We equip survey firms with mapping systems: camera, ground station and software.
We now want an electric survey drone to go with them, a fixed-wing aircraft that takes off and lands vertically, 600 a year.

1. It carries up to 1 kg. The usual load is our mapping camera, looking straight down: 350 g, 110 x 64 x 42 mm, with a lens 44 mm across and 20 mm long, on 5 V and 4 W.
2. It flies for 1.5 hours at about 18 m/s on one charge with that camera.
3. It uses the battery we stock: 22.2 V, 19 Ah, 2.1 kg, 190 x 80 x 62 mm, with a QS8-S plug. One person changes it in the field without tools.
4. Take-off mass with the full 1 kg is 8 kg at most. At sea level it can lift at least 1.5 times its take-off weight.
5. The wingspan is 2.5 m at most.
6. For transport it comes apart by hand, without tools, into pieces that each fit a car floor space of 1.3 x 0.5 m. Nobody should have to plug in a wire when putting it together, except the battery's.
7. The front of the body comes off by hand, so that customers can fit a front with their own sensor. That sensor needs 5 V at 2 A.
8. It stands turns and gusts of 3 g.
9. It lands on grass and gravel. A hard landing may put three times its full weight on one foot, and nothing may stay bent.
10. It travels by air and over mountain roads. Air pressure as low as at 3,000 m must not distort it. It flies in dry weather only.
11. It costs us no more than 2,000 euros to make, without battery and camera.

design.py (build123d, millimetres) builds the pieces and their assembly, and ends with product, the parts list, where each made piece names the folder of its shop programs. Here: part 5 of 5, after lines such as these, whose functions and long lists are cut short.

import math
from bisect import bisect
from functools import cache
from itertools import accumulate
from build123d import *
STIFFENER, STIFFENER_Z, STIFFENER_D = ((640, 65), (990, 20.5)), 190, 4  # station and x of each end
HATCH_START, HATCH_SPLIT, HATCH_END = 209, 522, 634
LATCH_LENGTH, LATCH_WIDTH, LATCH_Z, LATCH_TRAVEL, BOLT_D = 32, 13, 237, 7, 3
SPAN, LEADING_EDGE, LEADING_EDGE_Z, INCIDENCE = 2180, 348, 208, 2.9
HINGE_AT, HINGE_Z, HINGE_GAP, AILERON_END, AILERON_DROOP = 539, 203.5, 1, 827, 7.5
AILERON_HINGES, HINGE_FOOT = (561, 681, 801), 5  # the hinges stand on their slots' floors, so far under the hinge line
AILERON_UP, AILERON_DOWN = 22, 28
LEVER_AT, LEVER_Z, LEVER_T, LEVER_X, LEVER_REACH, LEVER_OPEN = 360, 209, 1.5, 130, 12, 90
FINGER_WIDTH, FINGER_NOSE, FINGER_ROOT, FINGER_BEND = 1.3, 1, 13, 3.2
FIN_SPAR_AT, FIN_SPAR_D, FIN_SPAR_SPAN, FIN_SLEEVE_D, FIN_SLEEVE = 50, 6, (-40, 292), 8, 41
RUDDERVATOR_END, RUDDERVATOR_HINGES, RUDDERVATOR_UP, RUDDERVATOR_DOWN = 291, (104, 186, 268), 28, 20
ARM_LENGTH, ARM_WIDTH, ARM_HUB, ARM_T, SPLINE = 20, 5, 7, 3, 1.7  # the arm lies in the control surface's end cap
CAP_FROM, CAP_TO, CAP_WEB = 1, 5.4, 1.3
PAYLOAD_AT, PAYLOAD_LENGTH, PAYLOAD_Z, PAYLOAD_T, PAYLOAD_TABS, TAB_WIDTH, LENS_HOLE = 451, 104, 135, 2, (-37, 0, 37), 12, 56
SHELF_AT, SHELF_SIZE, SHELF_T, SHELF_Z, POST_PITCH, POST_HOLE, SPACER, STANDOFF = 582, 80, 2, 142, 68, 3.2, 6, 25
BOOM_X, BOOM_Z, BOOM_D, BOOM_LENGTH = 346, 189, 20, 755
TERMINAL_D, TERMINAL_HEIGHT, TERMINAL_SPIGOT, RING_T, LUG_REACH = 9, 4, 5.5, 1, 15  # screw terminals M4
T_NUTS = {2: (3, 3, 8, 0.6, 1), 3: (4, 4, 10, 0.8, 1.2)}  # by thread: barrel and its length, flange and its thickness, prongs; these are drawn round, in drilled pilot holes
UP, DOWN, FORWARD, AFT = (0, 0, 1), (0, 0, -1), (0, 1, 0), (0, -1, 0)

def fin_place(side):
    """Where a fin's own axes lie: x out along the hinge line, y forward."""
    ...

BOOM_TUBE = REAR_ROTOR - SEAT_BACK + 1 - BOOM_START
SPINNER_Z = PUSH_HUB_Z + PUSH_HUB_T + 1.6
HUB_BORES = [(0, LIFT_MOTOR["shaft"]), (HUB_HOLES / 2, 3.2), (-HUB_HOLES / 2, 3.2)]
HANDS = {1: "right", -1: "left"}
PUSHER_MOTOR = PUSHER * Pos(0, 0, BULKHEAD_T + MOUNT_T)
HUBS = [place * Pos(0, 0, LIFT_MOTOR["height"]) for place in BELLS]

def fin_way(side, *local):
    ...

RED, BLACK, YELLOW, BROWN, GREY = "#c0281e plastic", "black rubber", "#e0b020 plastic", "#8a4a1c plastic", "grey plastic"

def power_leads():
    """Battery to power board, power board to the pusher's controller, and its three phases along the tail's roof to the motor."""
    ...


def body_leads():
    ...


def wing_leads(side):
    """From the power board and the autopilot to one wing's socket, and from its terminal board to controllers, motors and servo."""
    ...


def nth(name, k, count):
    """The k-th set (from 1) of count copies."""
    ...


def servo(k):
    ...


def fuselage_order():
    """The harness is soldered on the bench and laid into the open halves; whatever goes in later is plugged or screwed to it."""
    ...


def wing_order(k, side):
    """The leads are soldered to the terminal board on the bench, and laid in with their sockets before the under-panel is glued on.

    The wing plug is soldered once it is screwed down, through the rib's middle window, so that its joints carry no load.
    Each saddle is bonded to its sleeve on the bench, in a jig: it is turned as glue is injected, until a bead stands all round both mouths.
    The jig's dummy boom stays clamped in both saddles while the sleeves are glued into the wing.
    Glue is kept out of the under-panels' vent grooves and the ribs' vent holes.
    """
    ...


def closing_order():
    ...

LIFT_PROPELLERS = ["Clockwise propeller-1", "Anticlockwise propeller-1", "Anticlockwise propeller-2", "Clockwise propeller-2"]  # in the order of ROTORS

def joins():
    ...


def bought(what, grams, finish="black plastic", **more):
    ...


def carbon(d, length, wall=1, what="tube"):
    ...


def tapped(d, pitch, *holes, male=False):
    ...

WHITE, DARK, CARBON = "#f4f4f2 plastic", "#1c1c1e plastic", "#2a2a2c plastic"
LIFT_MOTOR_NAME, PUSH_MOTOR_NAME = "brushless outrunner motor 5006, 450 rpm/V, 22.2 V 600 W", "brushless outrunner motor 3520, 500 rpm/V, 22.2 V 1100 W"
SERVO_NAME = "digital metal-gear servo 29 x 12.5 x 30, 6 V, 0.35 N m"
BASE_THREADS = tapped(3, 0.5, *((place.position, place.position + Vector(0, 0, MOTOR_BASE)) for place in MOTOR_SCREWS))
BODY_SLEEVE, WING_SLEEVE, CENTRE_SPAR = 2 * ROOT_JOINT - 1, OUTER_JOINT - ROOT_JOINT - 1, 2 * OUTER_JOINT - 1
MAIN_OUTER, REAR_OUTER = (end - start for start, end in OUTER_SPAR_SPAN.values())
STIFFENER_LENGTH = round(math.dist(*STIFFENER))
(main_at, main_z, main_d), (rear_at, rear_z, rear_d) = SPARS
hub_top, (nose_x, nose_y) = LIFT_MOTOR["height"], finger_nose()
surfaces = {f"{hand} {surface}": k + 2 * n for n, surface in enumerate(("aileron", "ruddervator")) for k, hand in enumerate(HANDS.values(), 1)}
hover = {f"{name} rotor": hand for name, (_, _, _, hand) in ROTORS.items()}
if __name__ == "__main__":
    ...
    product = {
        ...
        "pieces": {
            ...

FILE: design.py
            "Main wing sleeve": carbon(main_d + 2, WING_SLEEVE), "Rear wing sleeve": carbon(rear_d + 2, WING_SLEEVE),
            "Main spar": carbon(main_d, CENTRE_SPAR), "Rear spar": carbon(rear_d, CENTRE_SPAR),
            "Main outer spar": carbon(main_d - 2, MAIN_OUTER), "Rear outer spar": carbon(rear_d - 2, REAR_OUTER),
            "Boom": carbon(BOOM_D, BOOM_TUBE), "Fin spar": carbon(FIN_SPAR_D, FIN_SPAR_SPAN[1] - FIN_SPAR_SPAN[0]), "Fin sleeve": carbon(FIN_SLEEVE_D, FIN_SLEEVE),
            "Port edging": bought("rubber edging strip for a 1 mm wall, 80 long", 0.2, "black rubber", material="rubber"),
            "Stiffener": carbon(STIFFENER_D, STIFFENER_LENGTH, STIFFENER_D / 2, "rod"),
            "Dowel": bought("beech dowel 4 x 12", 0.1, "beech", material="beech"),
            "Lift stator": bought(LIFT_MOTOR_NAME, 42, "blackened steel", threads=BASE_THREADS), "Lift winding": bought(LIFT_MOTOR_NAME, 22, "copper"),
            "Lift bearing": bought(LIFT_MOTOR_NAME, 1, "steel"),
            "Lift bell": bought(LIFT_MOTOR_NAME, 40, "black paint", threads=tapped(3, 0.5, *(((x, 0, hub_top), (x, 0, hub_top - 5.5)) for x, _ in HUB_BORES[1:]))),
            "Pusher stator": bought(PUSH_MOTOR_NAME, 85, "blackened steel", threads=BASE_THREADS), "Pusher winding": bought(PUSH_MOTOR_NAME, 42, "copper"),
            "Pusher bearing": bought(PUSH_MOTOR_NAME, 2, "steel"),
            "Pusher bell": bought(PUSH_MOTOR_NAME, 78, "black paint", threads=tapped(6, 1, ((0, 0, SPINNER_Z + 8), (0, 0, SPINNER_Z - 3)), male=True)),
            "Clockwise propeller": bought("carbon propeller 15 x 5.5, clockwise", 22, CARBON), "Anticlockwise propeller": bought("carbon propeller 15 x 5.5, anticlockwise", 22, CARBON),
            "Hub plate": bought("propeller cover plate, 12 mm holes", 1, "black paint"), "Pusher propeller": bought("glass-nylon pusher propeller 12 x 10, reverse pitch", 28, "#5a5a5c plastic"),
            "Spinner nut": bought("aluminium spinner nut M6", 3, "black paint", threads=tapped(6, 1, ((0, 0, 0), (0, 0, 10)))),
            "Lift controller": bought("brushless speed controller 6S 22.2 V 50 A with finned heat sink", 32),
            "Pusher controller": bought("brushless speed controller 6S 22.2 V 80 A with brake, in finned case", 75, "aluminium"),
            "Servo case": bought(SERVO_NAME, 18), "Servo output": bought(SERVO_NAME, 2, threads=tapped(2, 0.4, ((0, 0, CAP_FROM + SPLINE), (0, 0, -2.5)))),
            "Servo arm": bought("splined nylon servo arm, 20 mm", 0.5),
            "Aileron hinge fork": bought("pinned nylon hinge with T-anchors", 0.7), "Aileron hinge eye": bought("pinned nylon hinge with T-anchors", 0.4),
            "Tail hinge fork": bought("pinned nylon hinge point 3 mm", 0.3), "Tail hinge eye": bought("pinned nylon hinge point 3 mm", 0.2),
            "Latch case": bought("spring-loaded hatch latch, 3 mm bolt", 4, "#dcdcdc plastic"), "Latch bolt": bought("spring-loaded hatch latch, 3 mm bolt", 2, "blackened steel"),
            "Battery": bought("lithium polymer battery 6S 22.2 V 19 Ah with protection and thermistor", 2100, "#30343c plastic"),
            "Battery strap": bought("hook-and-loop strap 20 x 350", 5, material="fabric"), "Camera strap": bought("hook-and-loop strap 20 x 250", 4, material="fabric"),
            "Battery plug": bought("anti-spark connector QS8-S, 110 A continuous, 180 A peak, battery side", 16), "Battery socket": bought("anti-spark connector QS8-S, 110 A continuous, 180 A peak, aircraft side", 16),
            "Power terminal": bought("solder-in screw terminal M4, tinned brass, 180 A", 2, "steel", material="brass C360", threads=tapped(4, 0.7, ((0, 0, TERMINAL_HEIGHT), (0, 0, -1.5)))),
            "Battery lug": bought("crimp ring lug M4 for 8 AWG", 2, "steel", material="copper"), "Ring lug": bought("crimp ring lug M4 for 12 AWG", 1, "steel", material="copper"),
            "Lift plug": bought("connector XT60 with signal pin, 30 A continuous, 60 A peak, plug", 3.5, YELLOW), "Lift socket": bought("connector XT60 with signal pin, 30 A continuous, 60 A peak, socket", 3.5, YELLOW),
            "Phase plug": bought("three-pole motor plug, 3.5 mm contacts, 60 A", 3, YELLOW), "Phase socket": bought("three-pole motor socket, 3.5 mm contacts, 60 A", 3, YELLOW),
            "Servo plug": bought("keyed three-pole servo plug", 0.5), "Servo socket": bought("keyed three-pole servo socket", 0.5),
            "Wing socket": bought("D-sub 7W2 socket, 60 A high-conductivity contacts", 10), "Wing plug": bought("D-sub 7W2 board plug, 60 A high-conductivity contacts", 10),
            "Nose socket": bought("D-sub DE-9 socket", 5), "Nose plug": bought("D-sub DE-9 plug", 5),
            "Autopilot": bought("autopilot with inertial unit and barometer, 5 V 2.5 W", 50, "dark grey paint"), "Damping pad": bought("self-adhesive damping pad 2 mm", 1, material="foam"),
            "Regulator": bought("servo regulator 3S to 14S in, 6 V 10 A", 28, "#284a8c plastic"), "Payload regulator": bought("step-down regulator 3S to 6S in, 5 V 5 A, short-circuit proof", 10, "#284a8c plastic"),
            "Radio": bought("telemetry radio 900 MHz 5 V 1 W", 22, "aluminium"),
            "Receiver": bought("radio control receiver 5 V", 8), "Satellite receiver": bought("satellite receiver with compass, 5 V", 18, "#cdbb96 plastic"),
            "Rod antenna": bought("rod antenna 900 MHz, 195 long", 10), "Airspeed sensor": bought("digital airspeed sensor 5 V", 4, "#1e6a3c plastic"),
            "Pitot mast": bought("pitot-static probe on a mast", 6), "Arming button": bought("sealed push button 10 mm, 5 V", 4, "dark grey paint"),
            "Camera": bought("mapping camera 24 MP with lens, 5 V 4 W", 350),
            "Spacer": bought("aluminium standoff M3 x 6, male-female", 0.4, "aluminium", threads=tapped(3, 0.5, ((0, 0, SPACER), (0, 0, 0.5))) + tapped(3, 0.5, ((0, 0, 0), (0, 0, -6)), male=True)),
            "Standoff": bought("aluminium standoff M3 x 25, male-female", 1.7, "aluminium", threads=tapped(3, 0.5, ((0, 0, STANDOFF), (0, 0, STANDOFF - 8))) + tapped(3, 0.5, ((0, 0, 0), (0, 0, -6)), male=True)),
            "Hatch spacer": bought("aluminium spacer 5 x 3.2 x 12", 0.4, "aluminium"),
            "Plug spacer": bought("nylon spacer 4.5 x 2.4 x 6", 0.1, WHITE, material="PA6"),
            **{name: bought(f"three-prong T-nut M{d} for plywood", grams, "zinc steel", material="steel DC01", threads=tapped(d, pitch, ((0, 0, T_NUTS[d][3]), (0, 0, 0.2 - T_NUTS[d][1]))))
               for name, d, pitch, grams in (("Cover nut", 2, 0.4, 0.4), ("Bay nut", 2, 0.4, 0.4), ("Controller nut", 3, 0.5, 0.7))},
            # machine screws go in with threadlocker, but for the hatch's
            **{name: {"bought": size} for size, names in {
                "ISO7045 M2x6": ["Cover screw", "Bay screw"], "TAPPING 2.2x16": ["Board screw"], "ISO10642 M2x5": ["Arm screw"],
                "TAPPING 2.2x9.5": ["Antenna screw", "Seat screw", "Servo screw", "Nose plug screw", "Socket screw"], "ISO7380 M4x6": ["Terminal screw"],
                "ISO7380 M3x6": ["Pusher screw", "Shelf screw"], "ISO7380 M3x8": ["Bow screw", "Motor screw", "Mount screw", "Controller screw"], "ISO7380 M3x10": ["Hub screw"], "ISO4762 M3x12": ["Clamp screw"],
                "ISO4032 M3": ["Spacer nut"], "ISO10511 M3": ["Stud nut"], "INSERT M3x5": ["Lever insert", "Hatch insert", "Mount insert"],
                "ISO7089 M6": ["Pusher washer"], "ISO2338 4x20": ["Fin pin"], "ISO2338 3x12": ["Detent pin"], "ISO2338 3x6": ["Boom pin"], "ISO2338 1.5x6": ["Tang pin"]}.items() for name in names},
            "Lever screw": bought("shoulder screw M3, shoulder 4 x 2.5", 1.3, "steel", material="stainless steel 303", threads=tapped(3, 0.5, ((0, 0, 0), (0, 0, -4)), male=True)),
            "Lever washer": bought("wave spring washer 4.2 x 8, 1.5 high when free, 20 N at 0.7", 0.1, "steel", material="spring steel"),
            "Hatch screw": {"bought": "ISO7380 M3x16", "finish": "blackened steel"},
        },
        "bodies": {
            "frame": [],
            **{name: [f"Lift bell-{n}", LIFT_PROPELLERS[n - 1], f"Hub plate-{n}", *nth("Hub screw", n, 2)] for n, name in enumerate(hover, 1)},
            "pusher": ["Pusher bell-1", "Pusher propeller-1", "Pusher washer-1", "Spinner nut-1"],
            **{f"{hand} aileron": [f"Aileron {hand}-1", f"Aileron cap-{k}", f"Servo output-{k}", f"Servo arm-{k}", f"Arm screw-{k}", *nth("Aileron hinge eye", k, 3)] for k, hand in enumerate(HANDS.values(), 1)},
            **{f"{hand} ruddervator": [f"Ruddervator-{k}", f"Ruddervator cap-{k}", f"Servo output-{2 + k}", f"Servo arm-{2 + k}", f"Arm screw-{2 + k}", *nth("Tail hinge eye", k, 3)] for k, hand in enumerate(HANDS.values(), 1)},
            "right lever": ["Root lever-1"], "left lever": ["Root lever-2"], "hatch bolt": ["Latch bolt-1"],
        },
        "joins": joins(),
        "joints": [
            *({"name": name, "type": "hinge", "on": "frame", "moves": name, "at": list(place.position), "axis": list(UP)} for name, place in zip(hover, HUBS)),
            {"name": "pusher", "type": "hinge", "on": "frame", "moves": "pusher", "at": list(PUSHER_MOTOR.position), "axis": list(FORWARD)},
            *({"name": f"{hand} aileron", "type": "hinge", "on": "frame", "moves": f"{hand} aileron", "at": [side * AILERON_HINGES[1], -HINGE_AT, HINGE_Z],
               "axis": [-1, 0, 0], "range": [-AILERON_DOWN, AILERON_UP]} for side, hand in HANDS.items()),
            *({"name": f"{hand} ruddervator", "type": "hinge", "on": "frame", "moves": f"{hand} ruddervator", "at": list((fin_place(side) * Pos(RUDDERVATOR_HINGES[1], 0, 0)).position),
               "axis": list(fin_way(side, -side, 0, 0)), "range": [-RUDDERVATOR_DOWN, RUDDERVATOR_UP]} for side, hand in HANDS.items()),
            *({"name": f"{hand} lever", "type": "hinge", "on": "frame", "moves": f"{hand} lever", "at": [side * (LEVER_X + LEVER_T / 2), -LEVER_AT, LEVER_Z], "axis": [-1, 0, 0],
               "range": [0, LEVER_OPEN], "holds_by": [f"Detent pin-{k}", f"Root lever-{k}"]} for k, (side, hand) in enumerate(HANDS.items(), 1)),
            {"name": "hatch bolt", "type": "slide", "on": "frame", "moves": "hatch bolt", "at": [0, -HATCH_START, LATCH_Z], "axis": list(AFT), "range": [0, LATCH_TRAVEL],
             "holds_by": ["Latch case-1", "Latch bolt-1"]},  # the latch's own spring keeps the bolt shot
        ],
        "limbs": [{"name": f"{hand} finger", "of": f"Root lever-{k}", "box": [[nose_x - FINGER_WIDTH - 1, nose_y - FINGER_NOSE - 1, -1], [nose_x + FINGER_NOSE + 1, FINGER_ROOT, LEVER_T + 1]],
                   "at": [side * (LEVER_X + LEVER_T / 2), FINGER_WIDTH / 2 - nose_x - LEVER_AT, LEVER_Z + FINGER_ROOT], "axis": [1, 0, 0], "range": [0, FINGER_BEND]}
                  for k, (side, hand) in enumerate(HANDS.items(), 1)],
        "followers": [{"joint": f"{hand} finger", "between": [f"{hand} finger", f"Detent pin-{k}"], "toward": -1} for k, hand in enumerate(HANDS.values(), 1)],
        "stops": [{"joint": "hatch bolt", "at": at, "between": ["Latch bolt-1", "Latch case-1"]} for at in (0, LATCH_TRAVEL)],
        # Lift motors give 0.021 N m an ampere (20 A rated, 27 A peak), the pusher 0.019 (34 A; the autopilot limits its throttle to 50 A).
        # Speeds are unloaded at 22.2 V; under their propellers the motors run a quarter to a third slower
        "drives": [
            *({"joint": name, "by": [f"Lift stator-{n}", f"Lift bell-{n}"], "rated": 0.42, "peak": 0.57, "speed": 9990 * 6} for n, name in enumerate(hover, 1)),
            {"joint": "pusher", "by": ["Pusher stator-1", "Pusher bell-1"], "rated": 0.65, "peak": 0.95, "speed": 11100 * 6},
            *({"joint": name, "by": servo(n), "rated": 0.12, "peak": 0.35, "speed": 500} for name, n in surfaces.items()),
        ],
        "tools": [{"on": "Payload plate-1", "at": [0, -PAYLOAD_AT, PAYLOAD_Z + PAYLOAD_T], "payload_kg": 1}],
        "balances": True,
        # Rails:
        #   22.2 V from the battery through the QS8-S plug (the only full isolation) and 8 AWG to the power board: 55 A in hover, 110 A in transition, 161 A for seconds with all five at their peak.
        #     The pack's own protection stands in place of a main fuse, which could stop the rotors in flight. All heavy leads end in ring lugs on the board's screw terminals, each pair in a fenced guard.
        #     From the board 54 A to each wing's 7W2 socket and terminal board, 27 A on through a plug in the wing's bay to each lift controller and by three phases to its motor;
        #     50 A to the pusher's controller and by three phases, plugged at both ends, to its motor; through a 3 A fuse to the servo regulator, and a 2 A fuse to the payload regulator.
        #   6 V 10 A from the servo regulator to the autopilot's servo rail: both tail servos by their own leads, each aileron servo through its wing's socket and its own plug.
        #   5 V 2 A from the power board's converter behind a 1.5 A fuse, with the pack's voltage and current signals, to the autopilot; it feeds only the receiver,
        #     the satellite receiver and, through the right nose plug, the airspeed sensor: 0.8 A in all.
        #   5 V 5 A from the payload regulator to the camera (0.8 A), the radio (0.8 A as it sends; coax to the rod antenna) and the left nose plug, which serves the gimbal nose (2 A).
        # Signals: the autopilot's outputs give four lift throttles (two through each wing's socket), the pusher's throttle and four servo pulses.
        #   The arming button goes to its safety input; pressed, it stops all five throttles. The motors are sensorless; the pusher's controller brakes its motor electrically.
        # Signal leads of several cores are drawn as one cable, and without their small plugs, ties and spare length
        "cables": [*power_leads(), *body_leads(), *wing_leads(1), *wing_leads(-1)],
        "order": [*fuselage_order(), *wing_order(1, 1), *wing_order(2, -1), *closing_order()],
        "show": [
            {"move": {"right aileron": AILERON_UP, "left aileron": -AILERON_DOWN, "right ruddervator": RUDDERVATOR_UP, "left ruddervator": RUDDERVATOR_UP}, "seconds": 0.6},
            {"move": {"right aileron": -AILERON_DOWN, "left aileron": AILERON_UP, "right ruddervator": -RUDDERVATOR_DOWN, "left ruddervator": -RUDDERVATOR_DOWN}, "seconds": 0.6},
            {"move": {**{name: hand * 1440 for name, hand in hover.items()}, **{name: 0 for name in surfaces}}, "seconds": 1.8, "steady": True},
            {"move": {**{name: hand * 2520 for name, hand in hover.items()}, "pusher": -1080}, "seconds": 1.4, "steady": True},
            {"move": {"pusher": -1800, "right aileron": 15, "left aileron": -15, "right ruddervator": -10, "left ruddervator": 20}, "seconds": 0.9, "steady": True},
            {"move": {"pusher": -2520, **{name: 0 for name in surfaces}}, "seconds": 0.9, "steady": True},
        ],
        "spec": {"grams": 6350, "size": [SPAN, None, 420], "volts": 22.2, "run_hours": 1.5},
    }
